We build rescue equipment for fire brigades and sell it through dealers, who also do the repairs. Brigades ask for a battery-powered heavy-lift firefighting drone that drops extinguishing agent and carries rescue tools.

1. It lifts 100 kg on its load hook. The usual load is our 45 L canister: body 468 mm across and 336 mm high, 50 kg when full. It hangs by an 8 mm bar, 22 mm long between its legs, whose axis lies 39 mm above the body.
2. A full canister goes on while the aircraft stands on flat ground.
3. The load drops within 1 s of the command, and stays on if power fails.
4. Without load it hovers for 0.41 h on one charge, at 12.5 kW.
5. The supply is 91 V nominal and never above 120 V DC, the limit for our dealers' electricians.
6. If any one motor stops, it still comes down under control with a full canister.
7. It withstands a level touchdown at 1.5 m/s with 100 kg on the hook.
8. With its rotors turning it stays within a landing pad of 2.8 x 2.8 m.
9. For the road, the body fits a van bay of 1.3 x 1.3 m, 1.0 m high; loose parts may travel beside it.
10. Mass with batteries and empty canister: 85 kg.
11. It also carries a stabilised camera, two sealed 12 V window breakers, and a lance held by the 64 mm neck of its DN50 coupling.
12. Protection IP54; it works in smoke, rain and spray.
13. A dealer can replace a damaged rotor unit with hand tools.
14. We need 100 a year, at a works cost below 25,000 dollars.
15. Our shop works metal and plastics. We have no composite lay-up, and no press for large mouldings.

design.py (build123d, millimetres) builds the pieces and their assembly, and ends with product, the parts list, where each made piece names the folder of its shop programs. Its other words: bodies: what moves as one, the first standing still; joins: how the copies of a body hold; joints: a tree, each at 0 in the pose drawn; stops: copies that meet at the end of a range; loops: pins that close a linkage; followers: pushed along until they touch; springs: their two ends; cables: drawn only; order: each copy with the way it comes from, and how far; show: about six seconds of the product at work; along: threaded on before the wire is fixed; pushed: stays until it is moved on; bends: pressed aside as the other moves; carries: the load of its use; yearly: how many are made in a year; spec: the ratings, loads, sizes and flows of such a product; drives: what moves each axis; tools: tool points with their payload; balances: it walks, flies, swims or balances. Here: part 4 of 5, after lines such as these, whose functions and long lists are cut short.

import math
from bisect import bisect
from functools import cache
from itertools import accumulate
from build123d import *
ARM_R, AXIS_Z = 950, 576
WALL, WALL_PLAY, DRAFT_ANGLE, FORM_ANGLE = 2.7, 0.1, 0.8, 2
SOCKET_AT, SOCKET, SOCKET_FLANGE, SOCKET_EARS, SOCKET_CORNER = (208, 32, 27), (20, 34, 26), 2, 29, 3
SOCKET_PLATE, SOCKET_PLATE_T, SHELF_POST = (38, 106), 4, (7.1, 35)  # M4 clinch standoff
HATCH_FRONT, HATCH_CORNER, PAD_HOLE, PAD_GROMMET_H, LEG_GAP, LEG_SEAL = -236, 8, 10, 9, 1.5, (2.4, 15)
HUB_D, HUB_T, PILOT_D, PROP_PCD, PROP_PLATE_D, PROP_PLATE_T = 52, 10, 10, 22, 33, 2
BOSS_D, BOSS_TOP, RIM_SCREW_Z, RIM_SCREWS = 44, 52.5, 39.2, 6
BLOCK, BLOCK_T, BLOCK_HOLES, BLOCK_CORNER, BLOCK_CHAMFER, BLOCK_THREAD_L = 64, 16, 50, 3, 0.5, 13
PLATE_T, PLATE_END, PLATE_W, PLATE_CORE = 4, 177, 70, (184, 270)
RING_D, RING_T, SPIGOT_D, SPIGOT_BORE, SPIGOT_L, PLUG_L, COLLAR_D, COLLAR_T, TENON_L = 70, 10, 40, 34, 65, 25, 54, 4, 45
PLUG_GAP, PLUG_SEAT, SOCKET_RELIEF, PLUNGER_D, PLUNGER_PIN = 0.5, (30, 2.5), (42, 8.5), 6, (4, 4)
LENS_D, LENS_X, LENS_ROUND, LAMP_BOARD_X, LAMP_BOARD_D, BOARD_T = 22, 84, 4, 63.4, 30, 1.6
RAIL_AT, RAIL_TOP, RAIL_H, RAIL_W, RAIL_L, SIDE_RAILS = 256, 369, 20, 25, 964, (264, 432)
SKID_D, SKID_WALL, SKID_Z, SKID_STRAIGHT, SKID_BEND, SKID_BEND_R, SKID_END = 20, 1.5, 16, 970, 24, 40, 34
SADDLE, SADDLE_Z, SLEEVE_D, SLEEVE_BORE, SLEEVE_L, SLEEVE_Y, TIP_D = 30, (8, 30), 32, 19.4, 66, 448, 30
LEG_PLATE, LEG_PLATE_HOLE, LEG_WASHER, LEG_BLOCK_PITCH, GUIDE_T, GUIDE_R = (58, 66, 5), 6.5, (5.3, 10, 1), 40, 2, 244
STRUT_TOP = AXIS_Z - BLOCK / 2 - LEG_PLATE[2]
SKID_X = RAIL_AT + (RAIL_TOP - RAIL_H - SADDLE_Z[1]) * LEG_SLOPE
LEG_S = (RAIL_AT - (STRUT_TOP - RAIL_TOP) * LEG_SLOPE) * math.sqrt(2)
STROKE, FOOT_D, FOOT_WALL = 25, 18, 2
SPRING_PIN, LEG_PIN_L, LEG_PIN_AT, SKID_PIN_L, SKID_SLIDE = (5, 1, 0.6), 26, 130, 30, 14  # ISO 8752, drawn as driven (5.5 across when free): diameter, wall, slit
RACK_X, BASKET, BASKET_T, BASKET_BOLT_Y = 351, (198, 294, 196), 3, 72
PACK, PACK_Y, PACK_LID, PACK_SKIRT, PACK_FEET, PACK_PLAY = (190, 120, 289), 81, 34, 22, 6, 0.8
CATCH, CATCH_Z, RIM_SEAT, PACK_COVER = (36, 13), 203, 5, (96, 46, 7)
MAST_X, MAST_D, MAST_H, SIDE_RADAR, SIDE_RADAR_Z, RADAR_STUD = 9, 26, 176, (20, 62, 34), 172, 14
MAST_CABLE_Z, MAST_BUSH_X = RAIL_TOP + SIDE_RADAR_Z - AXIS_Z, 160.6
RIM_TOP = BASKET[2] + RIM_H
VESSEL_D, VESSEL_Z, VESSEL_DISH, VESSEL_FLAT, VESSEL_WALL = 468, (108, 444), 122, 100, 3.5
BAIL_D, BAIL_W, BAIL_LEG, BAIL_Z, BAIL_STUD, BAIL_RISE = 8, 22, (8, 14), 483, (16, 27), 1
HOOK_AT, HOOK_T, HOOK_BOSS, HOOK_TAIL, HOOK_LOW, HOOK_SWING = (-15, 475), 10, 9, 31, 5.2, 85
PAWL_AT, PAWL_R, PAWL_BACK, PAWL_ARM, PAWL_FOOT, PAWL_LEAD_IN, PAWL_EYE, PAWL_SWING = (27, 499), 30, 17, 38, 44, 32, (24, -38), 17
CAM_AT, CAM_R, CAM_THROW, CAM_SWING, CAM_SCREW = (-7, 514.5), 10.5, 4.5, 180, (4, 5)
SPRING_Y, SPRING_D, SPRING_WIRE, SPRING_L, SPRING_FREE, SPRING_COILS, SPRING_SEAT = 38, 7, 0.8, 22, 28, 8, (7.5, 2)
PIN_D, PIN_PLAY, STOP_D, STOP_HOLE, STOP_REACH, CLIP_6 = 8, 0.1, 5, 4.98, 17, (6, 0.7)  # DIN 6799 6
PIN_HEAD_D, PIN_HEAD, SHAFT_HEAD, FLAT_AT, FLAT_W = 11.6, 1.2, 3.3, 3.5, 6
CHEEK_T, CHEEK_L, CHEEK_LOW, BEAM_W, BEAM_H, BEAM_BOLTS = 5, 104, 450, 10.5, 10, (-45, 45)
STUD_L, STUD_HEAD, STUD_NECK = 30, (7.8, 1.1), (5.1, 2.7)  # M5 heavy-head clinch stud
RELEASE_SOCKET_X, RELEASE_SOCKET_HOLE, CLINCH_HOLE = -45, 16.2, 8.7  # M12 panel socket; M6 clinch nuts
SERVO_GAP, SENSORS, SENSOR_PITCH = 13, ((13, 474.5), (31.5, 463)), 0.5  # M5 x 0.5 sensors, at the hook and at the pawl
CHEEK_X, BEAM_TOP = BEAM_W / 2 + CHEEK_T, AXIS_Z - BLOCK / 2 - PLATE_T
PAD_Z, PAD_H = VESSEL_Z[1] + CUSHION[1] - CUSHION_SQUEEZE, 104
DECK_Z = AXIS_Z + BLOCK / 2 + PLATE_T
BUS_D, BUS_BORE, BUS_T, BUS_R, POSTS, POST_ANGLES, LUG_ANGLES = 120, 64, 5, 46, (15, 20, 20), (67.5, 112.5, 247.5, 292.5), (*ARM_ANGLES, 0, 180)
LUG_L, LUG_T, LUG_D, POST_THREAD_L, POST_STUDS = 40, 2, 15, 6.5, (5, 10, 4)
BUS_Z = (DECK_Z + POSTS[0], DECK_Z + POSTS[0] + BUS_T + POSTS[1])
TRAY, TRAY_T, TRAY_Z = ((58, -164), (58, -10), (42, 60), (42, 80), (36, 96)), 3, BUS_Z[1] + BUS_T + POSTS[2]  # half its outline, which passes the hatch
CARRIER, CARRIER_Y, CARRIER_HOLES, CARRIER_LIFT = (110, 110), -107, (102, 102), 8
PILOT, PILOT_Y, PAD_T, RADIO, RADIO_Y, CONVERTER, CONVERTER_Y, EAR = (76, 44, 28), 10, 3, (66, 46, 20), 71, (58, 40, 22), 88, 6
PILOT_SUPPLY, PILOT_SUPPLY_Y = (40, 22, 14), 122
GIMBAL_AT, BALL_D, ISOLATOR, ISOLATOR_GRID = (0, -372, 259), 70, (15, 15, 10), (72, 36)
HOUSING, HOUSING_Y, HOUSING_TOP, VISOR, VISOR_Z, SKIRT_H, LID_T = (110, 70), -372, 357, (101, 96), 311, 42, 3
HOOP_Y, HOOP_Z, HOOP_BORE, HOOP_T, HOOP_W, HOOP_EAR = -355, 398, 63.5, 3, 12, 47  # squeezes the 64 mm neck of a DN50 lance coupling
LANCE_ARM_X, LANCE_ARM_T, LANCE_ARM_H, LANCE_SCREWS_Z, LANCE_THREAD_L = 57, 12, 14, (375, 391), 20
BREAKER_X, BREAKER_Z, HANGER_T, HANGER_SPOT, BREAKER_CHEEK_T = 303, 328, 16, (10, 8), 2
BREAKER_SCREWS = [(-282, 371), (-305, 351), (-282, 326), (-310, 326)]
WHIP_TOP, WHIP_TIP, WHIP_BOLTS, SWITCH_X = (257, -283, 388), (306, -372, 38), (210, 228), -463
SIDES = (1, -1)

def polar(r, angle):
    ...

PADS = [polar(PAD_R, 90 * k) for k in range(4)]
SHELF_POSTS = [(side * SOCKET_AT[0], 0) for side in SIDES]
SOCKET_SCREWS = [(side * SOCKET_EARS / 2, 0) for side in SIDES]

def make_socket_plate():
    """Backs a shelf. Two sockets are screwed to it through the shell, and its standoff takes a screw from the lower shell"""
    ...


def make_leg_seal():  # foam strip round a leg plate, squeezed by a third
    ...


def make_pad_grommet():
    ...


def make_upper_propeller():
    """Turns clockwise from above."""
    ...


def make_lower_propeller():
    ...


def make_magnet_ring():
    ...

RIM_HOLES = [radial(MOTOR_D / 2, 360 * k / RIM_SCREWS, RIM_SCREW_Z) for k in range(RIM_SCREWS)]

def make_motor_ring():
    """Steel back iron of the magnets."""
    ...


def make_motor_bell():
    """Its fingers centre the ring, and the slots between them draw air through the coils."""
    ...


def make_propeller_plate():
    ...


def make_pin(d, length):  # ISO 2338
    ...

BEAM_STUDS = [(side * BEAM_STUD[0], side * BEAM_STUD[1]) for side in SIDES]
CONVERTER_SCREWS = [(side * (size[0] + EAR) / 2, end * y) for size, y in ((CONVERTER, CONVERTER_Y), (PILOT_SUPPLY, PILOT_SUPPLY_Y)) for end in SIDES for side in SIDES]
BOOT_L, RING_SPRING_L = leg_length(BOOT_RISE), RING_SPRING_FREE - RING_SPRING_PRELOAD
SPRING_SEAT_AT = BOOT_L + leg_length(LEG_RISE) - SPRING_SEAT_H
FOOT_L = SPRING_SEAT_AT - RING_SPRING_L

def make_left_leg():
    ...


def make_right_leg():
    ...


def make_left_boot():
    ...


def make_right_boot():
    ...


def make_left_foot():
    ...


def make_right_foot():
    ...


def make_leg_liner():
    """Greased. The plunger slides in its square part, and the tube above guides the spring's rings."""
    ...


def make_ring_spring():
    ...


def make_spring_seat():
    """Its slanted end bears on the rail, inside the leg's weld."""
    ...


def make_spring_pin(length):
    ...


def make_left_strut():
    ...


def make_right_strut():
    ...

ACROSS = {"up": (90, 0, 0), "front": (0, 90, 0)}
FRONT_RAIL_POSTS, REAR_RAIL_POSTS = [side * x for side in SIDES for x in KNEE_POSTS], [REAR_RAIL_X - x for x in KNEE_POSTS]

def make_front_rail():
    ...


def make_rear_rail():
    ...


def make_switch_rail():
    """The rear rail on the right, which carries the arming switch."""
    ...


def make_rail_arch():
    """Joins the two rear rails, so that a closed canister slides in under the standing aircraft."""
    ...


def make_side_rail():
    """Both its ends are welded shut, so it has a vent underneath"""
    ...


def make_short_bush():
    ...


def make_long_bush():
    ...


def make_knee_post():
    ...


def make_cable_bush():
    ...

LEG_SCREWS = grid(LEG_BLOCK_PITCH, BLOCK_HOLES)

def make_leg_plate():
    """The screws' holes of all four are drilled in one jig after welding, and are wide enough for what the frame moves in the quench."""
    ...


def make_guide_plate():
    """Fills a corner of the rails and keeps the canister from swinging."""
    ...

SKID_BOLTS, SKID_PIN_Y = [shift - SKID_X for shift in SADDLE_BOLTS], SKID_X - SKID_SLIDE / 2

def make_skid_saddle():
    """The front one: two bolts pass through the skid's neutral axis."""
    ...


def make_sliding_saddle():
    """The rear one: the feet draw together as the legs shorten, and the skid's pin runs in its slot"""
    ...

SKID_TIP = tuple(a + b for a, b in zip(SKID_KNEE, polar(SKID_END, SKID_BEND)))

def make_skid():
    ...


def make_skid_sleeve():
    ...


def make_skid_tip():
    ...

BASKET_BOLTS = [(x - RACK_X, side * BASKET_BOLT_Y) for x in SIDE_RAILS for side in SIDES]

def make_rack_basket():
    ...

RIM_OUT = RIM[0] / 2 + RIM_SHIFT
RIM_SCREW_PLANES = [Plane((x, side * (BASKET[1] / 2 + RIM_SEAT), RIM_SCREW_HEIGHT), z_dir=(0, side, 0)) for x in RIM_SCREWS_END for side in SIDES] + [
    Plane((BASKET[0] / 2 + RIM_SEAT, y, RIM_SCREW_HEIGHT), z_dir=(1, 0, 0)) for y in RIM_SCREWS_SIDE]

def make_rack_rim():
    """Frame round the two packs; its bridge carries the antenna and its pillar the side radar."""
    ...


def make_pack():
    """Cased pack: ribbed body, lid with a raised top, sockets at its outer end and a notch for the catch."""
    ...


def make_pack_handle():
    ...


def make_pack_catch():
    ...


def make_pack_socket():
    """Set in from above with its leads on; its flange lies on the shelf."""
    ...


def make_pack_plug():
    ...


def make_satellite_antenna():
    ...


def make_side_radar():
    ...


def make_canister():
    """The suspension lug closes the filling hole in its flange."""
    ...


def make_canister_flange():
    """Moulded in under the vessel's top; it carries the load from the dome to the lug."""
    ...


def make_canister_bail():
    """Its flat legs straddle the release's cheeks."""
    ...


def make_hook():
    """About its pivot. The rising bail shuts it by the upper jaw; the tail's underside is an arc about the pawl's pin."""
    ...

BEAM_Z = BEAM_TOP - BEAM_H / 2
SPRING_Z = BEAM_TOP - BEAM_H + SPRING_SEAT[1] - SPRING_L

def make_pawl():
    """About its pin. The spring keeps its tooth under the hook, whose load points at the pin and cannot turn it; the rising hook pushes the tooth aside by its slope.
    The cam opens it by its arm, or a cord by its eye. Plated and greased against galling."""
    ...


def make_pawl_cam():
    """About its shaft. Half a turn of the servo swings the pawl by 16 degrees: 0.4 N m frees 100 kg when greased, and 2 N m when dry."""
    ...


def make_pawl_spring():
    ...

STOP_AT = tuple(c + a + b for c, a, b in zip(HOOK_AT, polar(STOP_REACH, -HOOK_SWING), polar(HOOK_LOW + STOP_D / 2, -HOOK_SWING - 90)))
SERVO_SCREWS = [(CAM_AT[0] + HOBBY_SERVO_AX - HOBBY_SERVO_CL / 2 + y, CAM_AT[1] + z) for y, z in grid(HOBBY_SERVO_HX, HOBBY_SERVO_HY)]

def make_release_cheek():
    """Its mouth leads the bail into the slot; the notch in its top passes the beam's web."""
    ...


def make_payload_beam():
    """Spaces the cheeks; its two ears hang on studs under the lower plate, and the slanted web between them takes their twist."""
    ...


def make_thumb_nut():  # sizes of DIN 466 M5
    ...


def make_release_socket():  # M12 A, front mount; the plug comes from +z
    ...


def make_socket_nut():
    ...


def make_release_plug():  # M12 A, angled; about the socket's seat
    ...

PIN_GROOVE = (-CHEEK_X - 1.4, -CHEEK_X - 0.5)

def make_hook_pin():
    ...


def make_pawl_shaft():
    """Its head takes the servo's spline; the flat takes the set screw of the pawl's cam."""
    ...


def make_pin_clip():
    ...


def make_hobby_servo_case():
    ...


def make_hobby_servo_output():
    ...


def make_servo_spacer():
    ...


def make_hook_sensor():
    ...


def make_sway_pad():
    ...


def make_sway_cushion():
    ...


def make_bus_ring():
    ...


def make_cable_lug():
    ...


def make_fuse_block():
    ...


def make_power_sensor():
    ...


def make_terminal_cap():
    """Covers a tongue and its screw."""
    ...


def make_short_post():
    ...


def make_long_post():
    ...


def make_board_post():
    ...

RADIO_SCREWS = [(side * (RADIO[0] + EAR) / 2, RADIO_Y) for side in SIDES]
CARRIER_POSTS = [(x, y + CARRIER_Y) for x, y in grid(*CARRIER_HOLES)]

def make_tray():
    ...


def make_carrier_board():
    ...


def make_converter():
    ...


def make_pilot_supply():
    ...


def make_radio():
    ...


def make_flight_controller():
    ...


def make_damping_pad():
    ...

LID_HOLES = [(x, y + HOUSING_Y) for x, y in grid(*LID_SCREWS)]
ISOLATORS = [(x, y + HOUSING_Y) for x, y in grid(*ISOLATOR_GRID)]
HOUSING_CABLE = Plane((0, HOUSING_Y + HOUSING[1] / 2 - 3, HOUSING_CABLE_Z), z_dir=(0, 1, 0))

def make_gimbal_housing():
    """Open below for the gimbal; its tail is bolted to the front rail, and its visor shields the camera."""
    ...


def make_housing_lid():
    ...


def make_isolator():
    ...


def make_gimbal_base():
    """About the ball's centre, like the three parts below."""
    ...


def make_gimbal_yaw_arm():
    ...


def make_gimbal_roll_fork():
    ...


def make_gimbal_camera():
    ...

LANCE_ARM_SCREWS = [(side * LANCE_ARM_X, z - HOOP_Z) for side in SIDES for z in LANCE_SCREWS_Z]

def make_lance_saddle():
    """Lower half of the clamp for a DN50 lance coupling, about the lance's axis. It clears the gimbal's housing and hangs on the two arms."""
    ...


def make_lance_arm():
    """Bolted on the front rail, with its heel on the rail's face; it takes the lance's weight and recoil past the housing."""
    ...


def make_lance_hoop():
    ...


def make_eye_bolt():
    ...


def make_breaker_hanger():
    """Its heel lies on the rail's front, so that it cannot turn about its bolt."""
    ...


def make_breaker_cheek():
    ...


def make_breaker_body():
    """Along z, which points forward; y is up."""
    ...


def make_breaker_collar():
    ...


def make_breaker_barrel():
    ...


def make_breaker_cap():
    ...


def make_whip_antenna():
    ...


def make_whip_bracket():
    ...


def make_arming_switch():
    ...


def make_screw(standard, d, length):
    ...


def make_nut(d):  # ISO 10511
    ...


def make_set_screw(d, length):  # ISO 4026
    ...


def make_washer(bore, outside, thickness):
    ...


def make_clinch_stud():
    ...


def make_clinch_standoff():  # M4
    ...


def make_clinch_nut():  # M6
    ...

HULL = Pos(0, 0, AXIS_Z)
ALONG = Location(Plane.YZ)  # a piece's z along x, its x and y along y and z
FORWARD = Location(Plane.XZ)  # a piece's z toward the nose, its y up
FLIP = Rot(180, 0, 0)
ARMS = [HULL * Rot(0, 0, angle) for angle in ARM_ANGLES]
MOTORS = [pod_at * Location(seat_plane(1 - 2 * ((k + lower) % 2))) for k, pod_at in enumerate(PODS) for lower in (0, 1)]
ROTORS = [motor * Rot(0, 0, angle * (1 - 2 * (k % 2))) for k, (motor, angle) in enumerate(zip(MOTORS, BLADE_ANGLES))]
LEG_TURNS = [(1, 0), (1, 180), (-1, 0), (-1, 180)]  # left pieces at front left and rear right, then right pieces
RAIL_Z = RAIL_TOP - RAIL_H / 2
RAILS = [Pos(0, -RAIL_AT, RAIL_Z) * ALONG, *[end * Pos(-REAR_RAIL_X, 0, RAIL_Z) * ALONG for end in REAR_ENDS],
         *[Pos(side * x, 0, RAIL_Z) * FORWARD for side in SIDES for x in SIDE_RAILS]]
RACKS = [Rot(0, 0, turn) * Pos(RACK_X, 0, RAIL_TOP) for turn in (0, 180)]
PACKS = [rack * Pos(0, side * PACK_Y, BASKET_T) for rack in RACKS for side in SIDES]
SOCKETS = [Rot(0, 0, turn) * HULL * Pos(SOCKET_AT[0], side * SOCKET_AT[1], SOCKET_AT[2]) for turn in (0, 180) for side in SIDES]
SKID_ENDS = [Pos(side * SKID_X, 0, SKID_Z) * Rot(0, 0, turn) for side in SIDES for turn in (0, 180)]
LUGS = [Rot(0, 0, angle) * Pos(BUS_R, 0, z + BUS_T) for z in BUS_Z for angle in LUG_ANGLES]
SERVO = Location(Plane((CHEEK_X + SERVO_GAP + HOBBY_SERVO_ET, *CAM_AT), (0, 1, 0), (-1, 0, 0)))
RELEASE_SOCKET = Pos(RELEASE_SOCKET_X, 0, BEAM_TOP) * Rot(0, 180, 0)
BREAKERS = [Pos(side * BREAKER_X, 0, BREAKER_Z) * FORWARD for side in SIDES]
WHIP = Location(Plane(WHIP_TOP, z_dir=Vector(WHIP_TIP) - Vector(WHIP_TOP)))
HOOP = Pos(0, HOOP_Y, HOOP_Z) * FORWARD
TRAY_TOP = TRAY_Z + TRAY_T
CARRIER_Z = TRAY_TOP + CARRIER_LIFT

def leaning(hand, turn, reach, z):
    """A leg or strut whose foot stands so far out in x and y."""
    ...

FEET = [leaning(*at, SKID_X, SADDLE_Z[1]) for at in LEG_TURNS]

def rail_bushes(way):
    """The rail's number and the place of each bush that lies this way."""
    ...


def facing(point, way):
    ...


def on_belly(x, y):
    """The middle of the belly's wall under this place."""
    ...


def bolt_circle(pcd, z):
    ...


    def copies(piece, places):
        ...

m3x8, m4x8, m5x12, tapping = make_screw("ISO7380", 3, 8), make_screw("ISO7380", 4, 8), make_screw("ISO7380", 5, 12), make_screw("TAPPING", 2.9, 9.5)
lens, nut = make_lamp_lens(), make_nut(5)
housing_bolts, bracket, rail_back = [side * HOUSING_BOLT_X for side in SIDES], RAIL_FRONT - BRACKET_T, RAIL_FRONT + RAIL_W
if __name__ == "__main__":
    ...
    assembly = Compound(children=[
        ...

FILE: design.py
        *copies(make_motor_bell(), ROTORS),  # Motor bell
        *copies(make_motor_ring(), ROTORS),  # Motor ring
        *copies(make_magnet_ring(), ROTORS),  # Magnet ring
        *copies(m3x8, [rotor * Location(hole) for rotor in ROTORS for hole in RIM_HOLES]),  # Ring screw
        *copies(make_upper_propeller(), [rotor * Pos(0, 0, BOSS_TOP) for rotor in ROTORS[::2]]),  # Upper propeller
        *copies(make_lower_propeller(), [rotor * Pos(0, 0, BOSS_TOP + HUB_T) * FLIP for rotor in ROTORS[1::2]]),  # Lower propeller
        *copies(make_propeller_plate(), [rotor * Pos(0, 0, BOSS_TOP + HUB_T) for rotor in ROTORS]),  # Propeller plate
        *copies(make_screw("ISO7380", 4, 25), [rotor * at for rotor in ROTORS for at in bolt_circle(PROP_PCD, BOSS_TOP + HUB_T + PROP_PLATE_T)]),  # Propeller screw
        RAILS[0] * make_front_rail(),  # Front rail-1
        RAILS[1] * make_switch_rail(),  # Switch rail-1
        RAILS[2] * make_rear_rail(),  # Rear rail-1
        Pos(0, RAIL_AT, RAIL_TOP) * FORWARD * make_rail_arch(),  # Rail arch-1
        *copies(make_side_rail(), RAILS[3:]),  # Side rail
        *copies(make_short_bush(), [at for _, at in rail_bushes("up")]),  # Short bush
        *copies(make_long_bush(), [at for _, at in rail_bushes("front")]),  # Long bush
        *copies(make_knee_post(), [at * Location((0, 0, z), ACROSS["up"]) for at, posts in zip(RAILS, (FRONT_RAIL_POSTS, REAR_RAIL_POSTS, REAR_RAIL_POSTS)) for z in posts]),  # Knee post

        *copies(make_cable_bush(), [arm * Pos(LEG_S, 0, STRUT_TOP - AXIS_Z) for arm in ARMS] + [HULL * facing((side * MAST_BUSH_X, 0, MAST_CABLE_Z), (side, 0, 0)) for side in SIDES]
                + [rack * facing((BASKET[0] / 2, 0, SIDE_RADAR_Z), (-1, 0, 0)) for rack in RACKS] + [Location(HOUSING_CABLE)]),  # Cable bush
        *copies(make_guide_plate(), [Pos(0, 0, RAIL_TOP - GUIDE_T / 2) * Rot(x, y, 0) for x in (0, 180) for y in (0, 180)]),  # Guide plate
        *copies(make_left_strut(), [leaning(*at, RAIL_AT, RAIL_TOP) for at in LEG_TURNS[:2]]),  # Left strut
        *copies(make_right_strut(), [leaning(*at, RAIL_AT, RAIL_TOP) for at in LEG_TURNS[2:]]),  # Right strut
        *copies(make_left_leg(), [at * Pos(0, 0, BOOT_L) for at in FEET[:2]]),  # Left leg
        *copies(make_right_leg(), [at * Pos(0, 0, BOOT_L) for at in FEET[2:]]),  # Right leg
        *copies(make_leg_plate(), [arm * Pos(LEG_S, 0, STRUT_TOP - AXIS_Z) for arm in ARMS]),  # Leg plate
        *copies(make_washer(*LEG_WASHER), [arm * Pos(LEG_S + x, y, STRUT_TOP - AXIS_Z) * FLIP for arm in ARMS for x, y in LEG_SCREWS]),  # Leg washer
        *copies(make_screw("ISO4762", 5, 16), [arm * Pos(LEG_S + x, y, STRUT_TOP - AXIS_Z - LEG_WASHER[2]) * FLIP for arm in ARMS for x, y in LEG_SCREWS]),  # Leg screw
        *copies(make_leg_seal(), [arm * Pos(LEG_S, 0, -BLOCK / 2) for arm in ARMS]),  # Leg seal
        *copies(make_spring_seat(), [at * Pos(0, 0, SPRING_SEAT_AT) * Rot(0, 0, 45 * hand - 90) for at, (hand, _) in zip(FEET, LEG_TURNS)]),  # Spring seat
        *copies(make_leg_liner(), FEET),  # Leg liner
        *copies(make_ring_spring(), [at * Pos(0, 0, FOOT_L) for at in FEET]),  # Ring spring
        *copies(make_left_boot(), FEET[:2]),  # Left boot
        *copies(make_right_boot(), FEET[2:]),  # Right boot
        *copies(make_left_foot(), FEET[:2]),  # Left foot
        *copies(make_right_foot(), FEET[2:]),  # Right foot
        *copies(make_spring_pin(LEG_PIN_L), [at * Pos(0, 0, LEG_PIN_AT) * FORWARD for at in FEET]),  # Leg pin
        *copies(make_skid_saddle(), [end * Pos(0, SKID_X, 0) * FORWARD for end in SKID_ENDS[1::2]]),  # Skid saddle
        *copies(make_sliding_saddle(), [end * Pos(0, SKID_X, 0) * FORWARD for end in SKID_ENDS[::2]]),  # Sliding saddle
        *copies(make_skid(), SKID_ENDS[::2]),  # Skid
        *copies(make_screw("ISO7380", 5, 40), [facing((side * (SKID_X + SADDLE / 2), y, SKID_Z), (side, 0, 0)) for side in SIDES for y in SKID_BOLTS]),  # Skid bolt
        *copies(nut, [facing((side * (SKID_X - SADDLE / 2), y, SKID_Z), (-side, 0, 0)) for side in SIDES for y in SKID_BOLTS]),  # Skid nut
        *copies(make_spring_pin(SKID_PIN_L), [end * Pos(0, SKID_PIN_Y, 0) * ALONG * Rot(0, 0, 90) for end in SKID_ENDS[::2]]),  # Skid pin
        *copies(make_skid_sleeve(), [end * Pos(0, SLEEVE_Y + SLEEVE_L / 2, 0) * FORWARD for end in SKID_ENDS]),  # Skid sleeve
        *copies(make_skid_tip(), [end * facing((0, *SKID_TIP), (0, *polar(1, SKID_BEND))) for end in SKID_ENDS]),  # Skid tip
        *copies(make_rack_basket(), RACKS),  # Rack basket
        *copies(make_screw("ISO7380", 5, 30), [rack * Pos(x, y, BASKET_T) for rack in RACKS for x, y in BASKET_BOLTS]),  # Rack bolt
        *copies(nut, [rack * Pos(x, y, -RAIL_H) * FLIP for rack in RACKS for x, y in BASKET_BOLTS]),  # Rack nut
        *copies(make_rack_rim(), [rack * Rot(0, 0, -90) for rack in RACKS]),  # Rack rim
        *copies(m3x8, [rack * Location(plane) for rack in RACKS for plane in RIM_SCREW_PLANES]),  # Rim screw
        *copies(make_satellite_antenna(), [rack * Pos(MAST_X, 0, RIM_TOP) for rack in RACKS]),  # Satellite antenna
        *copies(make_side_radar(), [rack * Pos(RIM_OUT + 8, 0, SIDE_RADAR_Z) for rack in RACKS]),  # Side radar
        *copies(make_pack(), PACKS),  # Pack
        *copies(make_pack_handle(), PACKS),  # Pack handle
        *copies(make_pack_catch(), [rack * Pos(RIM_OUT, side * PACK_Y, CATCH_Z) for rack in RACKS for side in SIDES]),  # Pack catch
        *copies(make_pack_socket(), SOCKETS),  # Pack socket
        *copies(make_socket_plate(), [HULL * Pos(x, y, SOCKET_AT[2] - WALL - WALL_PLAY - SOCKET_PLATE_T) for x, y in SHELF_POSTS]),  # Socket plate
        *copies(make_clinch_standoff(), [HULL * Pos(x, y, SOCKET_AT[2] - WALL - WALL_PLAY) * FLIP for x, y in SHELF_POSTS]),  # Shelf post
        *copies(make_screw("ISO7380", 3, 10), [socket * Pos(x, y, SOCKET_FLANGE) for socket in SOCKETS for x, y in SOCKET_SCREWS]),  # Socket screw
        *copies(make_pack_plug(), SOCKETS),  # Pack plug
        *copies(make_short_post(), [Pos(*polar(BUS_R, a), DECK_Z) for a in POST_ANGLES]),  # Short post
        *copies(make_long_post(), [Pos(*polar(BUS_R, a), z + BUS_T) for z in BUS_Z for a in POST_ANGLES]),  # Long post
        *copies(make_bus_ring(), [Pos(0, 0, z) for z in BUS_Z]),  # Bus ring
        *copies(make_cable_lug(), LUGS[:6]),  # Cable lug
        *copies(make_fuse_block(), LUGS[6:10]),  # Fuse block
        *copies(make_power_sensor(), LUGS[10:]),  # Power sensor
        *copies(make_terminal_cap(), LUGS),  # Terminal cap
        *copies(make_screw("ISO7380", 5, 8), [lug * Pos(0, 0, LUG_T) for lug in LUGS]),  # Lug screw
        *copies(make_converter(), [Pos(0, end * CONVERTER_Y, DECK_Z) for end in SIDES]),  # Converter
        *copies(make_pilot_supply(), [Pos(0, end * PILOT_SUPPLY_Y, DECK_Z) for end in SIDES]),  # Pilot supply
        Pos(0, 0, TRAY_Z) * make_tray(),  # Tray-1
        *copies(m4x8, [Pos(*polar(BUS_R, a), TRAY_TOP) for a in POST_ANGLES]),  # Tray screw
        *copies(make_board_post(), [Pos(x, y, TRAY_TOP) for x, y in CARRIER_POSTS]),  # Board post
        Pos(0, CARRIER_Y, CARRIER_Z) * make_carrier_board(),  # Carrier board-1
        Pos(0, PILOT_Y, TRAY_TOP) * make_damping_pad(),  # Damping pad-1
        Pos(0, PILOT_Y, TRAY_TOP + PAD_T) * make_flight_controller(),  # Flight controller-1
        Pos(0, RADIO_Y, TRAY_TOP) * make_radio(),  # Radio-1
        *copies(make_screw("ISO7380", 3, 6), [Pos(x, y, z) for places, z in ((CONVERTER_SCREWS, DECK_Z + 2), (RADIO_SCREWS, TRAY_TOP + 2), (CARRIER_POSTS, CARRIER_Z + BOARD_T))
                                              for x, y in places]),  # Module screw
        Pos(0, 0, BEAM_Z) * Rot(0, 0, 90) * make_payload_beam(),  # Payload beam-1
        *copies(make_clinch_stud(), [Pos(x, y, BEAM_TOP + PLATE_T) * FLIP for x, y in BEAM_STUDS]),  # Beam stud
        *copies(make_thumb_nut(), [Pos(x, y, BEAM_TOP - BEAM_H) * FLIP for x, y in BEAM_STUDS]),  # Thumb nut
        RELEASE_SOCKET * make_release_socket(),  # Release socket-1
        Pos(RELEASE_SOCKET_X, 0, BEAM_TOP + PLATE_T) * make_socket_nut(),  # Socket nut-1
        RELEASE_SOCKET * make_release_plug(),  # Release plug-1
        *copies(make_release_cheek(), [Pos(x, 0, 0) * ALONG for x in (BEAM_W / 2, -CHEEK_X)]),  # Release cheek
        *copies(make_screw("ISO4762", 5, 30), [Pos(-CHEEK_X, y, BEAM_Z) * ALONG * FLIP for y in BEAM_BOLTS]),  # Cheek bolt
        *copies(nut, [Pos(CHEEK_X, y, BEAM_Z) * ALONG for y in BEAM_BOLTS]),  # Cheek nut
        Pos(-10, *STOP_AT) * ALONG * make_pin(STOP_D, 20),  # Stop pin-1
        Pos(0, *HOOK_AT) * ALONG * make_hook(),  # Hook-1
        *copies(make_hook_pin(), [Pos(0, *at) * ALONG for at in (HOOK_AT, PAWL_AT)]),  # Hook pin
        Pos(0, *PAWL_AT) * ALONG * make_pawl(),  # Pawl-1
        Pos(0, SPRING_Y, SPRING_Z) * make_pawl_spring(),  # Pawl spring-1
        Pos(0, *CAM_AT) * ALONG * make_pawl_cam(),  # Pawl cam-1
        Pos(0, *CAM_AT) * ALONG * Rot(0, 0, 180) * make_pawl_shaft(),  # Pawl shaft-1
        Pos(0, CAM_AT[0] - FLAT_AT - CAM_SCREW[1], CAM_AT[1]) * FORWARD * make_set_screw(*CAM_SCREW),  # Set screw-1
        *copies(make_pin_clip(), [Pos(PIN_GROOVE[0] + 0.1, *at) * ALONG * Rot(0, 0, 90) for at in (HOOK_AT, PAWL_AT, CAM_AT)]),  # Pin clip
        SERVO * make_hobby_servo_case(),  # Servo case-1
        SERVO * Rot(0, 0, 180) * make_hobby_servo_output(),  # Servo output-1
        *copies(make_servo_spacer(), [Pos(CHEEK_X, *at) * ALONG for at in SERVO_SCREWS]),  # Servo spacer
        *copies(make_washer(3.2, 7, 0.5), [Pos(SERVO.position.X, *at) * ALONG for at in SERVO_SCREWS]),  # Servo washer
        *copies(make_screw("ISO7380", 3, 20), [Pos(SERVO.position.X + 0.5, *at) * ALONG for at in SERVO_SCREWS]),  # Servo screw
        *copies(make_hook_sensor(), [Pos(-CHEEK_X, *at) * ALONG * FLIP for at in SENSORS]),  # Hook sensor
        *copies(make_clinch_nut(), [Pos(x, y, BEAM_TOP) * FLIP for x, y in PADS]),  # Pad nut
        *copies(make_sway_pad(), [Pos(x, y, PAD_Z) for x, y in PADS]),  # Sway pad
        *copies(make_sway_cushion(), [Pos(x, y, PAD_Z) for x, y in PADS]),  # Sway cushion
        *copies(make_pad_grommet(), [on_belly(x, y) * Pos(0, 0, -PAD_GROMMET_H / 2) for x, y in PADS]),  # Pad grommet
        Pos(0, 0, 0) * make_canister(),  # Canister-1
        Pos(0, 0, 0) * make_canister_flange(),  # Canister flange-1
        Pos(0, 0, 0) * make_canister_bail(),  # Canister bail-1
        Pos(0, 0, 0) * make_gimbal_housing(),  # Gimbal housing-1
        *copies(make_washer(5.3, 15, 1), [Pos(x, bracket, RAIL_Z) * FORWARD for x in (*housing_bolts, *WHIP_BOLTS)]),  # Bracket washer
        *copies(make_screw("ISO4762", 5, 45), [Pos(x, rail_back, RAIL_Z) * FORWARD * FLIP for x in housing_bolts] + [Pos(x, bracket - 1, RAIL_Z) * FORWARD for x in WHIP_BOLTS]),  # Bracket bolt
        *copies(nut, [Pos(x, bracket - 1, RAIL_Z) * FORWARD for x in housing_bolts] + [Pos(x, rail_back, RAIL_Z) * FORWARD * FLIP for x in WHIP_BOLTS]),  # Bracket nut
        *copies(make_screw("ISO4762", 5, 35), [Pos(side * BREAKER_X, -RAIL_AT, RAIL_TOP + HANGER_SPOT[1]) for side in SIDES] + [Pos(SWITCH_X, RAIL_AT, RAIL_TOP + 6)]),  # Rail bolt
        *copies(nut, [Pos(x, y, RAIL_TOP - RAIL_H) * FLIP for x, y in [(side * a, -RAIL_AT) for a in (BREAKER_X, LANCE_ARM_X) for side in SIDES] + [(SWITCH_X, RAIL_AT)]]),  # Rail nut
        Pos(0, 0, HOUSING_TOP) * make_housing_lid(),  # Housing lid-1
        *copies(tapping, [Pos(x, y, HOUSING_TOP + LID_T) for x, y in LID_HOLES]),  # Lid screw
        *copies(make_isolator(), [Pos(x, y, HOUSING_TOP - ISOLATOR[1]) for x, y in ISOLATORS]),  # Isolator
        *copies(make_nut(4), [Pos(x, y, HOUSING_TOP + LID_T) for x, y in ISOLATORS]),  # Isolator nut
        Pos(*GIMBAL_AT) * make_gimbal_base(),  # Gimbal base-1
        Pos(*GIMBAL_AT) * make_gimbal_yaw_arm(),  # Gimbal yaw arm-1
        Pos(*GIMBAL_AT) * make_gimbal_roll_fork(),  # Gimbal roll fork-1
        Pos(*GIMBAL_AT) * make_gimbal_camera(),  # Gimbal camera-1
        *copies(make_lance_arm(), [Pos(side * LANCE_ARM_X, 0, 0) * ALONG for side in SIDES]),  # Lance arm
        *copies(make_screw("ISO4762", 5, 45), [Pos(side * LANCE_ARM_X, -RAIL_AT, RAIL_TOP + LANCE_ARM_H) for side in SIDES]),  # Lance arm bolt
        HOOP * make_lance_saddle(),  # Lance saddle-1
        *copies(make_screw("ISO7380", 5, 25), [HOOP * Pos(x, y, HOOP_W / 2) for x, y in LANCE_ARM_SCREWS]),  # Saddle screw
        HOOP * make_lance_hoop(),  # Lance hoop-1
        Pos(HOOP_EAR, HOOP_Y, HOOP_Z + 3) * make_eye_bolt(),  # Eye bolt-1
        Pos(-HOOP_EAR, HOOP_Y, HOOP_Z + 3) * make_screw("ISO7380", 6, 20),  # Hoop screw-1
        *copies(make_breaker_hanger(), [Pos(side * BREAKER_X, 0, 0) * ALONG for side in SIDES]),  # Breaker hanger
        *copies(make_breaker_cheek(), [Pos(side * BREAKER_X + k * (HANGER_T + BREAKER_CHEEK_T) / 2, 0, 0) * ALONG for side in SIDES for k in SIDES]),  # Breaker cheek
        *copies(m3x8, [facing((side * BREAKER_X + k * (HANGER_T / 2 + BREAKER_CHEEK_T), *at), (k, 0, 0)) for side in SIDES for k in SIDES for at in BREAKER_SCREWS]),  # Breaker screw
        *copies(make_breaker_body(), BREAKERS),  # Breaker body
        *copies(make_breaker_collar(), BREAKERS),  # Breaker collar
        *copies(make_breaker_barrel(), BREAKERS),  # Breaker barrel
        *copies(make_breaker_cap(), BREAKERS),  # Breaker cap
        Pos(0, 0, 0) * make_whip_bracket(),  # Whip bracket-1
        WHIP * make_whip_antenna(),  # Whip antenna-1
        Pos(SWITCH_X, RAIL_AT, RAIL_TOP) * make_arming_switch(),  # Arming switch-1
    ])


# Pieces

GREY, BLACK, RED, ANODISED = "#8f9092 paint", "black paint", "#e01818 plastic", "#1c1c1e anodised"
AL6061, AL7075, AL5052 = "aluminium 6061-T6", "aluminium 7075-T6", "aluminium 5052-H32"
MADE = [
    ("PC-ABS", GREY, ["Upper shell", "Lower shell", "Right arm shell", "Left arm shell", "Wide pod shell", "Narrow pod shell"]),
    ("PC-ABS", BLACK, ["Canopy"]),
    ("PETG", BLACK, ["Rack rim"]),
    ("ABS", "grey plastic", ["Left cleat", "Right cleat"]),
    ("PA12", BLACK, ["Nose", "Gimbal housing", "Whip bracket"]),
    (AL7075, ANODISED, ["Release cheek", "Payload beam", "Arm socket", "Arm spigot", "Lower plate", "Spar"]),
    (AL6061, ANODISED, ["Upper plate", "Motor base", "Motor bell", "Housing lid", "Breaker cheek", "Lance arm", "Lance saddle", "Lance hoop"]),
    (AL6061, "aluminium", ["Outer spar", "Spar block", "Leg block", "Pod block", "Propeller plate", "Tray", "Socket plate"]),
    (AL6061, "#d81818 paint", ["Breaker hanger"]),
    ("alloy steel 42CrMo4", BLACK, ["Front rail", "Rear rail", "Switch rail", "Side rail", "Guide plate", "Left strut", "Right strut", "Left leg", "Right leg", "Leg plate", "Skid saddle",
                                    "Short bush", "Long bush", "Rail arch", "Skid"]),
    (AL5052, "aluminium", ["Motor seat"]),
    (AL5052, BLACK, ["Rack basket"]),
    ("mild steel S235", BLACK, ["Motor ring"]),
    ("stainless steel 303", "stainless steel", ["Inner spacer", "Outer spacer", "Hook pin", "Pawl shaft"]),
    ("stainless steel 304", "stainless steel", ["Shaft retainer", "Pawl spring"]),
    ("phosphor bronze", "bronze", ["Pawl cam"]),
    ("stainless steel 420", "stainless steel", ["Motor shaft", "Hook"]),
    ("stainless steel 420", "nickel", ["Pawl"]),
    ("copper", "#e07818 paint", ["Bus ring"]),
    ("rubber EPDM", "#38383a rubber", ["Skid sleeve"]),
    ("FR4", "green plastic", ["Carrier board", "Lamp board"]),
    ("alloy steel 42CrMo4", BLACK, ["Sliding saddle", "Knee post"]),
    ("alloy steel 42CrMo4", "zinc steel", ["Left foot", "Right foot"]),
    ("mild steel S235", "zinc steel", ["Spring seat"]),
    ("PA12", "grey plastic", ["Leg liner"]),
    ("foam", "black foam", ["Left boot", "Right boot"]),
]
STANDARD = {
    "ISO7380 M3x6": ["Module screw"], "ISO7380 M3x8": ["Shell screw", "Ring screw", "Breaker screw", "Rim screw"], "ISO7380 M3x10": ["Socket screw"], "ISO7380 M3x20": ["Servo screw", "Lamp bolt"],
    "INSERT M4x6": ["Hull insert"], "STANDOFF M4x35": ["Shelf post"], "ISO4026 M4x8": ["Receptacle screw"], "ISO4032 M3": ["Lamp nut"],
    "ISO7380 M4x8": ["Tray screw", "Hull screw", "Well screw"], "ISO7380 M4x25": ["Propeller screw"], "ISO7380 M6x12": ["Shaft screw"], "ISO7380 M6x20": ["Hoop screw"],
    "ISO7380 M5x8": ["Lug screw"], "ISO7380 M5x12": ["Plate screw", "Seat screw"], "ISO7380 M5x25": ["Saddle screw"], "ISO7380 M5x30": ["Rack bolt"],
    "ISO7380 M5x40": ["Skid bolt"], "ISO4762 M5x16": ["Leg screw", "Motor screw"], "ISO4762 M5x30": ["Cheek bolt"], "ISO4762 M5x35": ["Rail bolt"], "ISO4762 M5x45": ["Bracket bolt", "Lance arm bolt"],
    "TAPPING 2.9x9.5": ["Lid screw"], "TAPPING 2.9x25": ["Controller screw"], "ISO4026 M4x5": ["Set screw"], "ISO4026 M5x16": ["Lock screw"],
    "ISO10511 M4": ["Isolator nut"], "ISO7040 M5": ["Cheek nut", "Rail nut", "Rack nut", "Bracket nut", "Skid nut"], "ISO2338 4x10": ["Clocking pin"], "ISO2338 8x10": ["Root dowel"],
    "ISO7089 M3": ["Servo washer"], "ISO7089 M5": ["Leg washer"], "ISO2338 5x20": ["Stop pin"], "DIN6799 6": ["Pin clip"], "ORING 37x1.5": ["Arm seal"], "BEARING 6003": ["Bearing inner", "Bearing outer"],
}
PITCH = {3: 0.5, 4: 0.7, 5: 0.8, 6: 1, 16: 2}


def thread(male, d, start, end, pitch=None):
    return {"male": male, "d": d, "pitch": pitch or PITCH[d], "from": list(start), "to": list(end)}


def bought(name, material, finish, grams, *threads, **more):
    return {"bought": name, "material": material, "finish": finish, "grams": grams, **({"threads": list(threads)} if threads else {}), **more}


def post_threads(height, d, stud):
    return thread(False, d, (0, 0, height), (0, 0, height - POST_THREAD_L)), thread(True, d, (0, 0, 0), (0, 0, -stud))


MOTOR_KIT = "frameless outrunner motor 134 x 30, 36 slots, 42 poles, 60 rpm/V, 120 V, 17 N m, 22 N m peak, windings sealed in resin"
PACK_UNIT = "lithium battery pack 12S 45.6 V 28 Ah, 52.2 V full, 25 C, with 350 A time-lag fuse, protection board, thermistor and isolated CAN"
GIMBAL = "three-axis gimbal camera 12 V 12 W, Ethernet video, direct-drive motors with magnetic encoders, on rubber isolators"
BREAKER = "window breaker, sealed fire-service unit, 12 V 2 A"
SERVO_UNIT = "hobby servo standard 65 g, digital, 270 deg, 3.2 N m"
CANISTER = "fire-extinguishing canister 45 L with moulded-in load flange, before filling"
SEAM_PROFILE = "sealing T profile EPDM 10 x 4"
LATCH = "miniature draw latch 16 x 22 with keeper, for bonding"
ARM_CONNECTOR = "round blind-mate connector 34, six floating contacts 150 V 120 A, 150 A peak, and two for signals, keyed"
pieces = {name: {"folder": name.lower().replace(" ", "_"), "material": material, "finish": finish} for material, finish, names in MADE for name in names}
pieces |= {name: {"bought": size} for size, names in STANDARD.items() for name in names}
pieces |= {
    "Green lens": {"folder": "lamp_lens", "material": "acrylic", "finish": "#18f090 plastic"},
    "Red lens": {"folder": "lamp_lens", "material": "acrylic", "finish": "#ff1414 plastic"},
    "Stator": bought(MOTOR_KIT, "electrical steel", "#4c5a46 paint", 980),
    "Winding": bought(MOTOR_KIT, "copper", "copper", 585),
    "Magnet ring": bought("magnet rotor 143 x 135 x 30 of the frameless motor, 42 poles on a carrier, sealed in resin", "NdFeB", "nickel", 280),
    "Bearing circlip": bought("bore circlip DIN 472 35 x 1.5, groove 37 x 1.6", "spring steel", "blackened steel", 3, flexible=True),
    "Upper propeller": bought("carbon propeller 43 x 14, clockwise", "carbon fibre", "#48484a plastic", 300),
    "Lower propeller": bought("carbon propeller 43 x 14, anticlockwise", "carbon fibre", "#38383a plastic", 300),
    "Speed controller": bought("brushless speed controller 28S 120 V 150 A, 150 V switches, with bus clamp, potted, CAN", "aluminium", "#303032 paint", 450),
    "Arm receptacle": bought(ARM_CONNECTOR + ", receptacle", "PA6", "black plastic", 45),
    "Arm plug": bought(ARM_CONNECTOR + ", plug", "PA6", "black plastic", 50),

    "Pack": bought(PACK_UNIT, "ABS", "#b8babd plastic", 7600),
    "Pack handle": bought(PACK_UNIT, "rubber", "#303030 rubber", 25),
    "Pack plug": bought("anti-spark battery plug, two poles and four signal pins, 150 V 300 A, 500 A peak, keyed", "PA6", "#202020 plastic", 55),
    "Pack socket": bought("anti-spark battery panel socket, front mount with gasket, two poles and four signal pins, 150 V 300 A, 500 A peak, keyed", "PA6", "#202020 plastic", 45),
    "Pack catch": bought("spring catch 36 with push button, for bonding", "PA6", RED, 14),
    "Canopy gasket": bought("foam sealing cord EPDM 2.5", "foam", "black foam", 4),
    "Front seal": bought(SEAM_PROFILE + ", 210 long", "rubber EPDM", "grey rubber", 5),
    "Flank seal": bought(SEAM_PROFILE + ", 700 long", "rubber EPDM", "grey rubber", 16),
    "Tail seal": bought(SEAM_PROFILE + ", 650 long", "rubber EPDM", "grey rubber", 16),
    "Lap seal": bought("foam sealing strip EPDM 6 x 2.4, closed cell", "foam", "black foam", 1),
    "Latch lever": bought(LATCH, "stainless steel", "blackened steel", 5),
    "Latch keeper": bought(LATCH, "stainless steel", "blackened steel", 2),
    "Nose radar": bought("obstacle radar 60 GHz 12 V 3 W", "ABS", "#202022 plastic", 60),
    "Nose camera": bought("pilot camera 36, 12 V 2 W, Ethernet video", "aluminium", "#18181a plastic", 45),
    "Side radar": bought("obstacle radar 60 GHz 12 V 2 W, with stud", "ABS", "black plastic", 45),
    "Satellite antenna": bought("helical RTK satellite antenna with receiver on a mast, 12 V, CAN", "PC", "#1c1c1e plastic", 90),
    "Whip antenna": bought("whip antenna 1.4 GHz with spring base", "glass fibre", "#1c1c1e plastic", 70),
    "Arming switch": bought("toggle switch 10 A on a sealed rail foot", "aluminium", "black plastic", 35),
    "Ring spring": bought("ring spring 18.1 x 14.4, 90 elements, greased, 139 N/mm, 198 mm free, 5 kN at 36 mm of travel", "spring steel", "steel", 135),
    "Leg pin": bought("slotted spring pin ISO 8752 5 x 26, heavy duty, black zinc flake", "spring steel", "black paint", 2.5),
    "Skid pin": bought("slotted spring pin ISO 8752 5 x 30, heavy duty, black zinc flake", "spring steel", "black paint", 2.9),
    "Skid tip": bought("push-on tube end cap 20", "rubber", "#e01818 rubber", 12),
    "Cable bush": bought("push-in cable bush for a 14 hole, slit", "rubber", "black rubber", 0.8),
    "Spar trim": bought("edge trim EPDM for a 2 wall, 105 long", "rubber", "black rubber", 1),
    "Outer spar trim": bought("edge trim EPDM for a 4 wall, 110 long", "rubber", "black rubber", 1),
    "Lead grommet": bought("grommet for three 6 leads, slit", "silicone", "black rubber", 1),
    "Pad grommet": bought("push-in grommet 6 for a 10 hole", "rubber", "black rubber", 0.6),
    "Leg seal": bought("foam sealing strip EPDM 15 x 2.4, closed cell", "foam", "black foam", 1),
    "Lock plunger": bought("index plunger M6 with locking patch, sprung pin 4 and folding ring", "stainless steel", "blackened steel", 5,
                           thread(True, PLUNGER_D, (0, 0, 0), (0, 0, (SOCKET_RELIEF[0] - RING_D) / 2))),
    "Short post": bought("insulating standoff M4 x 15, male-female, brass threads", "PA6", "#b02818 plastic", 3, *post_threads(POSTS[0], 4, POST_STUDS[0])),
    "Long post": bought("insulating standoff M4 x 20, male-female, brass threads", "PA6", "#b02818 plastic", 4, *post_threads(POSTS[1], 4, POST_STUDS[1])),
    "Board post": bought("hexagon standoff M3 x 8, male-female", "brass", "brass", 2, *post_threads(CARRIER_LIFT, 3, POST_STUDS[2])),
    "Cable lug": bought("crimp cable lug 25 mm2, M5, with heat-shrink sleeve", "copper", "black plastic", 14),
    "Fuse block": bought("insulated terminal fuse block 125 V, M5, fuses 2 x 125 A and 5 A", "PA6", "#b02818 plastic", 40),
    "Power sensor": bought("insulated terminal current and voltage sensor 120 V 500 A, M5, Hall type, CAN, 12 V", "PA6", "#b02818 plastic", 35),
    "Terminal cap": bought("insulating cap for an M5 lug", "silicone", "#b02818 rubber", 1),
    "Converter": bought("DC-DC converter 60-120 V to 12 V 10 A, fused, with diode for parallel running", "aluminium", "aluminium", 110),
    "Pilot supply": bought("DC-DC converter 30-120 V to 5.3 V 3 A, potted, short-circuit proof", "aluminium", "aluminium", 28),
    "Flight controller": bought("flight controller 5 V 3 W with two ORed supply inputs, three inertial sensors, barometer, compass", "aluminium", "#e07818 paint", 75),
    "Damping pad": bought("damping foam pad 76 x 44 x 3, adhesive on both faces", "foam", "grey foam", 3),
    "Radio": bought("video and data radio 1.4 GHz 12 V 10 W, two Ethernet ports and a serial one", "aluminium", "#303032 paint", 110),
    "Servo case": bought(SERVO_UNIT, "pa6, glass-filled", "black plastic", 63.8),
    "Servo output": bought(SERVO_UNIT, "brass", "brass", 1.2),
    "Pad nut": {"bought": "CLINCH M6", "material": "hardened alloy steel"},  # the kind for sheet up to 90 HRB
    "Beam stud": bought("heavy-head clinch stud M5 x 30, class 9.8, head 7.8 x 1.1, zinc steel", "steel", "zinc steel", 4.3, thread(True, 5, (0, 0, PLATE_T), (0, 0, STUD_L))),
    "Thumb nut": bought("knurled nut M5, 20 x 11.5, with nylon insert", "stainless steel", "stainless steel", 14, thread(False, 5, (0, 0, 0), (0, 0, 11.5))),
    "Release socket": bought("circular connector M12 A, 5 pins, panel, front mount, 60 V, 4 A", "brass", "nickel", 21,
                             thread(True, 16, (0, 0, -15), (0, 0, 0), 1.5), thread(False, 12, (0, 0, -5), (0, 0, 4), 1)),
    "Socket nut": bought("thin nut M16 x 1.5, 19 across flats", "brass", "nickel", 3, thread(False, 16, (0, 0, 0), (0, 0, 3), 1.5)),
    "Release plug": bought("moulded angled plug M12 A, 5 pins, with coupling screw and three leads", "PA6", "black plastic", 18, thread(True, 12, (0, 0, -4), (0, 0, 4), 1)),
    "Motor washer": bought("small washer ISO7092 M5, 9 x 1, 300 HV, zinc steel", "steel", "zinc steel", 0.3),
    "Bracket washer": bought("large or penny washer ISO7093 M5, 15 x 1, zinc steel", "steel", "zinc steel", 1.2),
    "Servo spacer": bought("spacer sleeve 3.2 x 6 x 13", "aluminium", "aluminium", 1),
    "Hook sensor": bought("inductive proximity sensor M5 x 0.5, 12 V, NPN, 1.5 mm range", "stainless steel", "stainless steel", 6,
                          thread(True, 5, (0, 0, 0), (0, 0, 0.5 - CHEEK_T), SENSOR_PITCH)),
    "Sway pad": bought("levelling foot 36, M6 x 90 with locking patch", "steel", "black plastic", 32, thread(True, 6, (0, 0, 20), (0, 0, PAD_H))),
    "Sway cushion": bought("self-adhesive sponge disc EPDM 32 x 10, soft, 20 kPa at a quarter", "foam", "black foam", 1),
    # The canister flies with 45 kg of agent; it is listed empty, and the agent counts as payload
    "Canister": bought(CANISTER, "HDPE", "#d8262c paint", 4300),
    "Canister flange": bought(CANISTER, "aluminium", "aluminium", 720, thread(False, 16, (0, 0, VESSEL_Z[1]), (0, 0, VESSEL_Z[1] - BAIL_STUD[1] - 4))),
    "Canister bail": bought("suspension lug M16, forged, with locking patch", "steel", "zinc steel", 135, thread(True, 16, (0, 0, VESSEL_Z[1]), (0, 0, VESSEL_Z[1] - BAIL_STUD[1]))),
    "Isolator": bought(GIMBAL, "rubber", "black rubber", 6, thread(True, 4, (0, 0, ISOLATOR[1]), (0, 0, ISOLATOR[1] + ISOLATOR[2]))),
    "Gimbal base": bought(GIMBAL, "aluminium", ANODISED, 110),
    "Gimbal yaw arm": bought(GIMBAL, "aluminium", ANODISED, 80),
    "Gimbal roll fork": bought(GIMBAL, "aluminium", ANODISED, 75),
    "Gimbal camera": bought(GIMBAL, "aluminium", ANODISED, 170),
    "Eye bolt": bought("eye bolt M6 x 18", "stainless steel", "stainless steel", 18, thread(True, 6, (0, 0, 0), (0, 0, -18))),
    "Breaker body": bought(BREAKER, "aluminium", RED, 120, *[thread(False, 3, (-HANGER_T / 2, z - BREAKER_Z, -y), (HANGER_T / 2, z - BREAKER_Z, -y)) for y, z in BREAKER_SCREWS[2:]]),
    "Breaker collar": bought(BREAKER, "brass", "brass", 130),
    "Breaker barrel": bought(BREAKER, "steel", "blackened steel", 110),
    "Breaker cap": bought(BREAKER, "PA6", RED, 10),
}


def nth(piece, k, each=1):
    """The copies of a piece that belong to unit k, counted from 0."""
    return [f"{piece}-{k * each + i + 1}" for i in range(each)]


def one(piece, k):
    return nth(piece, k)[0]


def way(place, *local):
    return (place * Pos(*local)).position - place.position


def spot(place, *local):
    return (place * Pos(*local)).position


def spots(place, *points):
    return [spot(place, *at) for at in points]


# What moves

DROP = 100  # as far as the canister can fall while the aircraft stands
CORNERS = ("front right", "front left", "rear left", "rear right")
ROTOR_NAMES = [f"{corner} {level} rotor" for corner in CORNERS for level in ("upper", "lower")]
PROPELLERS = [one(f"{level} propeller", k) for k in range(4) for level in ("Upper", "Lower")]
ROTOR_PIECES = {"Motor shaft": 1, "Motor bell": 1, "Motor ring": 1, "Magnet ring": 1, "Ring screw": RIM_SCREWS, "Bearing inner": 2, "Inner spacer": 1,
                "Shaft retainer": 1, "Shaft screw": 1, "Propeller plate": 1, "Propeller screw": 4}
LEG_NUMBERS = (2, 0, 3, 1)  # of each corner's leg
FOOT_NAMES = ["Right foot-1", "Left foot-1", "Right foot-2", "Left foot-2"]
BOOTS = [name.replace("foot", "boot") for name in FOOT_NAMES]
SADDLES = ["Skid saddle-2", "Skid saddle-1", "Sliding saddle-1", "Sliding saddle-2"]
SKID_PIECES = {"Skid": 1, "Skid bolt": 2, "Skid nut": 2, "Skid pin": 1, "Skid sleeve": 2, "Skid tip": 2}
# The outer arms pull out after two lock screws and a plunger each, the release after two thumb nuts, and the packs lift out; all stand with the frame
bodies = {
    "frame": ["Lower plate-1"],
    **{name: [PROPELLERS[k]] + [copy for piece, each in ROTOR_PIECES.items() for copy in nth(piece, k, each)] for k, name in enumerate(ROTOR_NAMES)},
    "yaw arm": ["Gimbal yaw arm-1"], "roll fork": ["Gimbal roll fork-1"], "camera": ["Gimbal camera-1"],
    "cam": ["Pawl cam-1", "Pawl shaft-1", "Set screw-1", "Pin clip-3", "Servo output-1"], "pawl": ["Pawl-1"], "hook": ["Hook-1"],
    "canister": ["Canister-1", "Canister flange-1", "Canister bail-1"],
    **{f"{corner} foot": [FOOT_NAMES[k], SADDLES[k], BOOTS[k]] for k, corner in enumerate(CORNERS)},
}
for k, hand in enumerate(("left", "right")):
    bodies[f"front {hand} foot"] += [copy for piece, each in SKID_PIECES.items() for copy in nth(piece, k, each)]
joints = [
    *[{"name": name, "type": "hinge", "on": "frame", "moves": name, "at": motor.position, "axis": way(motor, 0, 0, -1)} for name, motor in zip(ROTOR_NAMES, MOTORS)],
    {"name": "gimbal yaw", "type": "hinge", "on": "frame", "moves": "yaw arm", "at": GIMBAL_AT, "axis": [0, 0, 1], "range": [-150, 150]},
    {"name": "gimbal roll", "type": "hinge", "on": "yaw arm", "moves": "roll fork", "at": GIMBAL_AT, "axis": [0, 1, 0], "range": [-40, 40]},
    {"name": "gimbal pitch", "type": "hinge", "on": "roll fork", "moves": "camera", "at": GIMBAL_AT, "axis": [-1, 0, 0], "range": [-90, 30]},
    {"name": "cam", "type": "hinge", "on": "frame", "moves": "cam", "at": [0, *CAM_AT], "axis": [-1, 0, 0], "range": [0, CAM_SWING]},
    {"name": "pawl", "type": "hinge", "on": "frame", "moves": "pawl", "at": [0, *PAWL_AT], "axis": [1, 0, 0], "range": [0, PAWL_SWING]},
    {"name": "hook", "type": "hinge", "on": "frame", "moves": "hook", "at": [0, *HOOK_AT], "axis": [-1, 0, 0], "range": [0, HOOK_SWING],
     "after": {"cam": CAM_SWING}, "holds_by": ["Hook-1", "Pawl-1"]},
    {"name": "drop", "type": "slide", "on": "frame", "moves": "canister", "at": [0, 0, BAIL_Z], "axis": [0, 0, -1], "range": [0, DROP], "comes_out": True,
     "after": {"cam": CAM_SWING}, "holds_by": ["Canister bail-1", "Hook-1"]},
    *[{"name": f"{corner} leg", "type": "slide", "on": "frame", "moves": f"{corner} foot", "at": spot(FEET[n], 0, 0, LEG_PIN_AT), "axis": way(FEET[n], 0, 0, 1), "range": [0, STROKE]}
      for corner, n in zip(CORNERS, LEG_NUMBERS)],
]
drives = [
    *[{"joint": name, "by": [one("Stator", k), one("Magnet ring", k)], "rated": 17, "peak": 22, "speed": 4200 * 6} for k, name in enumerate(ROTOR_NAMES)],
    {"joint": "gimbal yaw", "by": ["Gimbal base-1", "Gimbal yaw arm-1"], "rated": 0.2, "peak": 0.3, "speed": 90},
    {"joint": "gimbal roll", "by": ["Gimbal yaw arm-1", "Gimbal roll fork-1"], "rated": 0.15, "peak": 0.25, "speed": 90},
    {"joint": "gimbal pitch", "by": ["Gimbal roll fork-1", "Gimbal camera-1"], "rated": 0.1, "peak": 0.2, "speed": 90},
    {"joint": "cam", "by": ["Servo case-1", "Servo output-1"], "rated": 0.9, "peak": 2.8, "speed": 370},  # on 5 V
]

# Joins. Glue is structural epoxy, but retaining compound in the motors, silicone on caps and grommets, and contact adhesive on foam, seals and trims; welds are TIG.
# Screws in metal without a lock nut are set in thread locker, and the cable bushes are filled with sealant after wiring

STRUTS = ["Right strut-1", "Left strut-1", "Right strut-2", "Left strut-2"]
LEGS = [name.replace("strut", "leg") for name in STRUTS]
GUIDES, INNER_RAILS = [one("Guide plate", k) for k in (3, 2, 0, 1)], [one("Side rail", k) for k in (2, 0, 0, 2)]
CROSS_RAILS = ["Front rail-1", "Front rail-1", "Rear rail-1", "Switch rail-1"]
LENSES = ["Green lens-1", "Red lens-1", "Red lens-2", "Green lens-2"]
CLEATS, SEAM_SEALS = ["Right cleat-1", "Left cleat-1", "Right cleat-2", "Left cleat-2"], [*nth("Front seal", 0, 2), *nth("Flank seal", 0, 2), "Tail seal-1"]
joins = [*[[part, "Upper shell-1", "glue"] for part in (*CLEATS, "Nose-1")], *[[seal, "Lower shell-1", "glue"] for seal in SEAM_SEALS],
         *[[one("Hull insert", k), part, "press"] for k, part in enumerate((*CLEATS, "Nose-1"))], *[[one("Shelf post", k), one("Socket plate", k), "press"] for k in range(2)],
         ["Nose radar-1", "Nose-1", "glue"], ["Nose camera-1", "Nose-1", "glue"],
         ["Canopy gasket-1", "Upper shell-1", "glue"], ["Latch lever-1", "Nose-1", "glue"], ["Latch lever-2", "Nose-1", "glue"], ["Latch lever-3", "Upper shell-1", "glue"],
         *[[keeper, "Canopy-1", "glue"] for keeper in nth("Latch keeper", 0, 3)],
         ["Damping pad-1", "Tray-1", "glue"], ["Flight controller-1", "Damping pad-1", "glue"], ["Whip antenna-1", "Whip bracket-1", "glue"],
         *[["Stop pin-1", cheek, "press"] for cheek in nth("Release cheek", 0, 2)],
         *[[one("Side rail", k), cross_rail, "weld"] for k in range(4) for cross_rail in ("Front rail-1", CROSS_RAILS[2 + k // 2])],
         *[["Rail arch-1", rear_rail, "weld"] for rear_rail in CROSS_RAILS[2:]]]
RAIL_NAMES = ["Front rail-1", "Switch rail-1", "Rear rail-1", *nth("Side rail", 0, 4)]
joins += [[one(bush, i), RAIL_NAMES[k], "weld"] for bush, across in (("Short bush", "up"), ("Long bush", "front")) for i, (k, _) in enumerate(rail_bushes(across))]
joins += [[one("Knee post", i), RAIL_NAMES[k], "weld"] for i, k in enumerate((0, 0, 0, 0, 1, 1, 2, 2))]
joins += [[one("Cable bush", k), part, "press"] for k, part in enumerate([*nth("Leg plate", 0, 4), "Lower shell-1", "Lower shell-1", *nth("Rack basket", 0, 2), "Gimbal housing-1"])]
joins += [[one("Root dowel", k), one("Spar block", k // 2), "press"] for k in range(16)] + [[one("Terminal cap", k), one("Bus ring", k // 6), "glue"] for k in range(12)]
joins += [[clinched, "Lower plate-1", "press"] for clinched in (*nth("Pad nut", 0, 4), *nth("Beam stud", 0, 2))]
for k in range(4):
    joins += [[part, one("Spar", k), "glue"] for part in (*nth("Spar block", k, 2), *nth("Leg block", k, 2), one("Right arm shell", k), one("Left arm shell", k),
                                                          one("Arm socket", k), *nth("Spar trim", k, 2))]
    joins += [[part, one("Outer spar", k), "glue"] for part in (*nth("Pod block", k, 2), one("Arm spigot", k), *nth("Outer spar trim", k, 2))]
    pinned = [*nth("Spar block", k, 2), *nth("Leg block", k, 2), *[one("Arm socket", k)] * 2, one("Arm spigot", k), *nth("Pod block", k, 2)[::-1]]
    joins += [[pin, part, "press"] for pin, part in zip(nth("Clocking pin", k, 9), pinned)]
    joins += [[one("Leg seal", k), one("Leg plate", k), "glue"], [one("Pad grommet", k), "Lower shell-1", "press"], [one("Sway cushion", k), one("Sway pad", k), "glue"]]
    joins += [[one("Right arm shell", k), one("Left arm shell", k), "glue"], [one("Lamp board", k), LENSES[k], "glue"], [one("Lap seal", k), one("Right arm shell", k), "glue"],
              [LENSES[k], one("Wide pod shell", k), "glue"], [one("Arm plug", k), one("Arm spigot", k), "glue"],
              [one("Skid sleeve", k), one("Skid", k // 2), "press"], [one("Skid tip", k), one("Skid", k // 2), "press"],
              [one("Pack catch", k), one("Rack rim", k // 2), "glue"],
              [one("Pack plug", k), one("Pack socket", k), "press"]]  # held by its spring contacts and pulled by hand
    joins += [[one("Leg pin", LEG_NUMBERS[k]), LEGS[k], "press"], [BOOTS[k], SADDLES[k], "glue"]]
    joins += [[a, b, "weld"] for a, b in ((STRUTS[k], CROSS_RAILS[k]), (LEGS[k], CROSS_RAILS[k]), (STRUTS[k], one("Leg plate", k)), (FOOT_NAMES[k], SADDLES[k]),
                                          (GUIDES[k], CROSS_RAILS[k]), (GUIDES[k], INNER_RAILS[k]))]
for k in range(2):
    joins += [[one(part, k), one("Rack rim", k), "glue"] for part in ("Satellite antenna", "Side radar")] + [[one("Skid pin", k), one("Skid", k), "press"]]
for k in range(8):
    joins += [[one("Stator", k), one("Motor base", k), "glue"], [one("Magnet ring", k), one("Motor ring", k), "glue"], [one("Motor bell", k), one("Motor shaft", k), "glue"],
              [one("Lead grommet", k), one("Motor base", k), "glue"]]

# Order of assembly

UP, DOWN, LEFT, RIGHT, AHEAD, BEHIND = (0, 0, 1), (0, 0, -1), (1, 0, 0), (-1, 0, 0), (0, -1, 0), (0, 1, 0)


def put(names, source=None, travel=40):
    return {"put": [names] if isinstance(names, str) else names, **({} if source is None else {"from": list(source), "travel": travel})}


def guide(names, *moves):
    """moves: (way, length), from the piece's place outward."""
    return {**put(names), "path": [list(Vector(way) * length) for way, length in moves]}


def group(name, *steps):
    return {"group": name, "steps": list(steps)}


def motor_steps(k):
    """Builds a motor on the bench and screws it to its seat."""
    out, back = way(MOTORS[k], 0, 0, 1), way(MOTORS[k], 0, 0, -1)
    bearings = [list(pair) for pair in zip(nth("Bearing outer", k, 2), nth("Bearing inner", k, 2))]
    bell = group(f"bell {k + 1}", put(one("Motor ring", k)), put(one("Magnet ring", k), back), put(one("Motor bell", k), out),
                 *[put(screw, way(ROTORS[k], *polar(1, 360 * i / RIM_SCREWS), 0), 12) for i, screw in enumerate(nth("Ring screw", k, RIM_SCREWS))])
    return group(f"motor {k + 1}", put(one("Motor base", k)), put(bearings[0], out), put([one("Outer spacer", k), one("Inner spacer", k)], out), put(bearings[1], out),
                 put(one("Bearing circlip", k), out), put(one("Motor shaft", k), out), put(one("Shaft retainer", k), back), put(one("Shaft screw", k), back), put(one("Lead grommet", k), out),
                 put([one("Stator", k), one("Winding", k)], out, 70), bell, put(f"@bell {k + 1}", out, 70), put(one("Motor seat", k), back),
                 put(nth("Motor washer", k, 4), back, 60), put(nth("Motor screw", k, 4), back, 60))
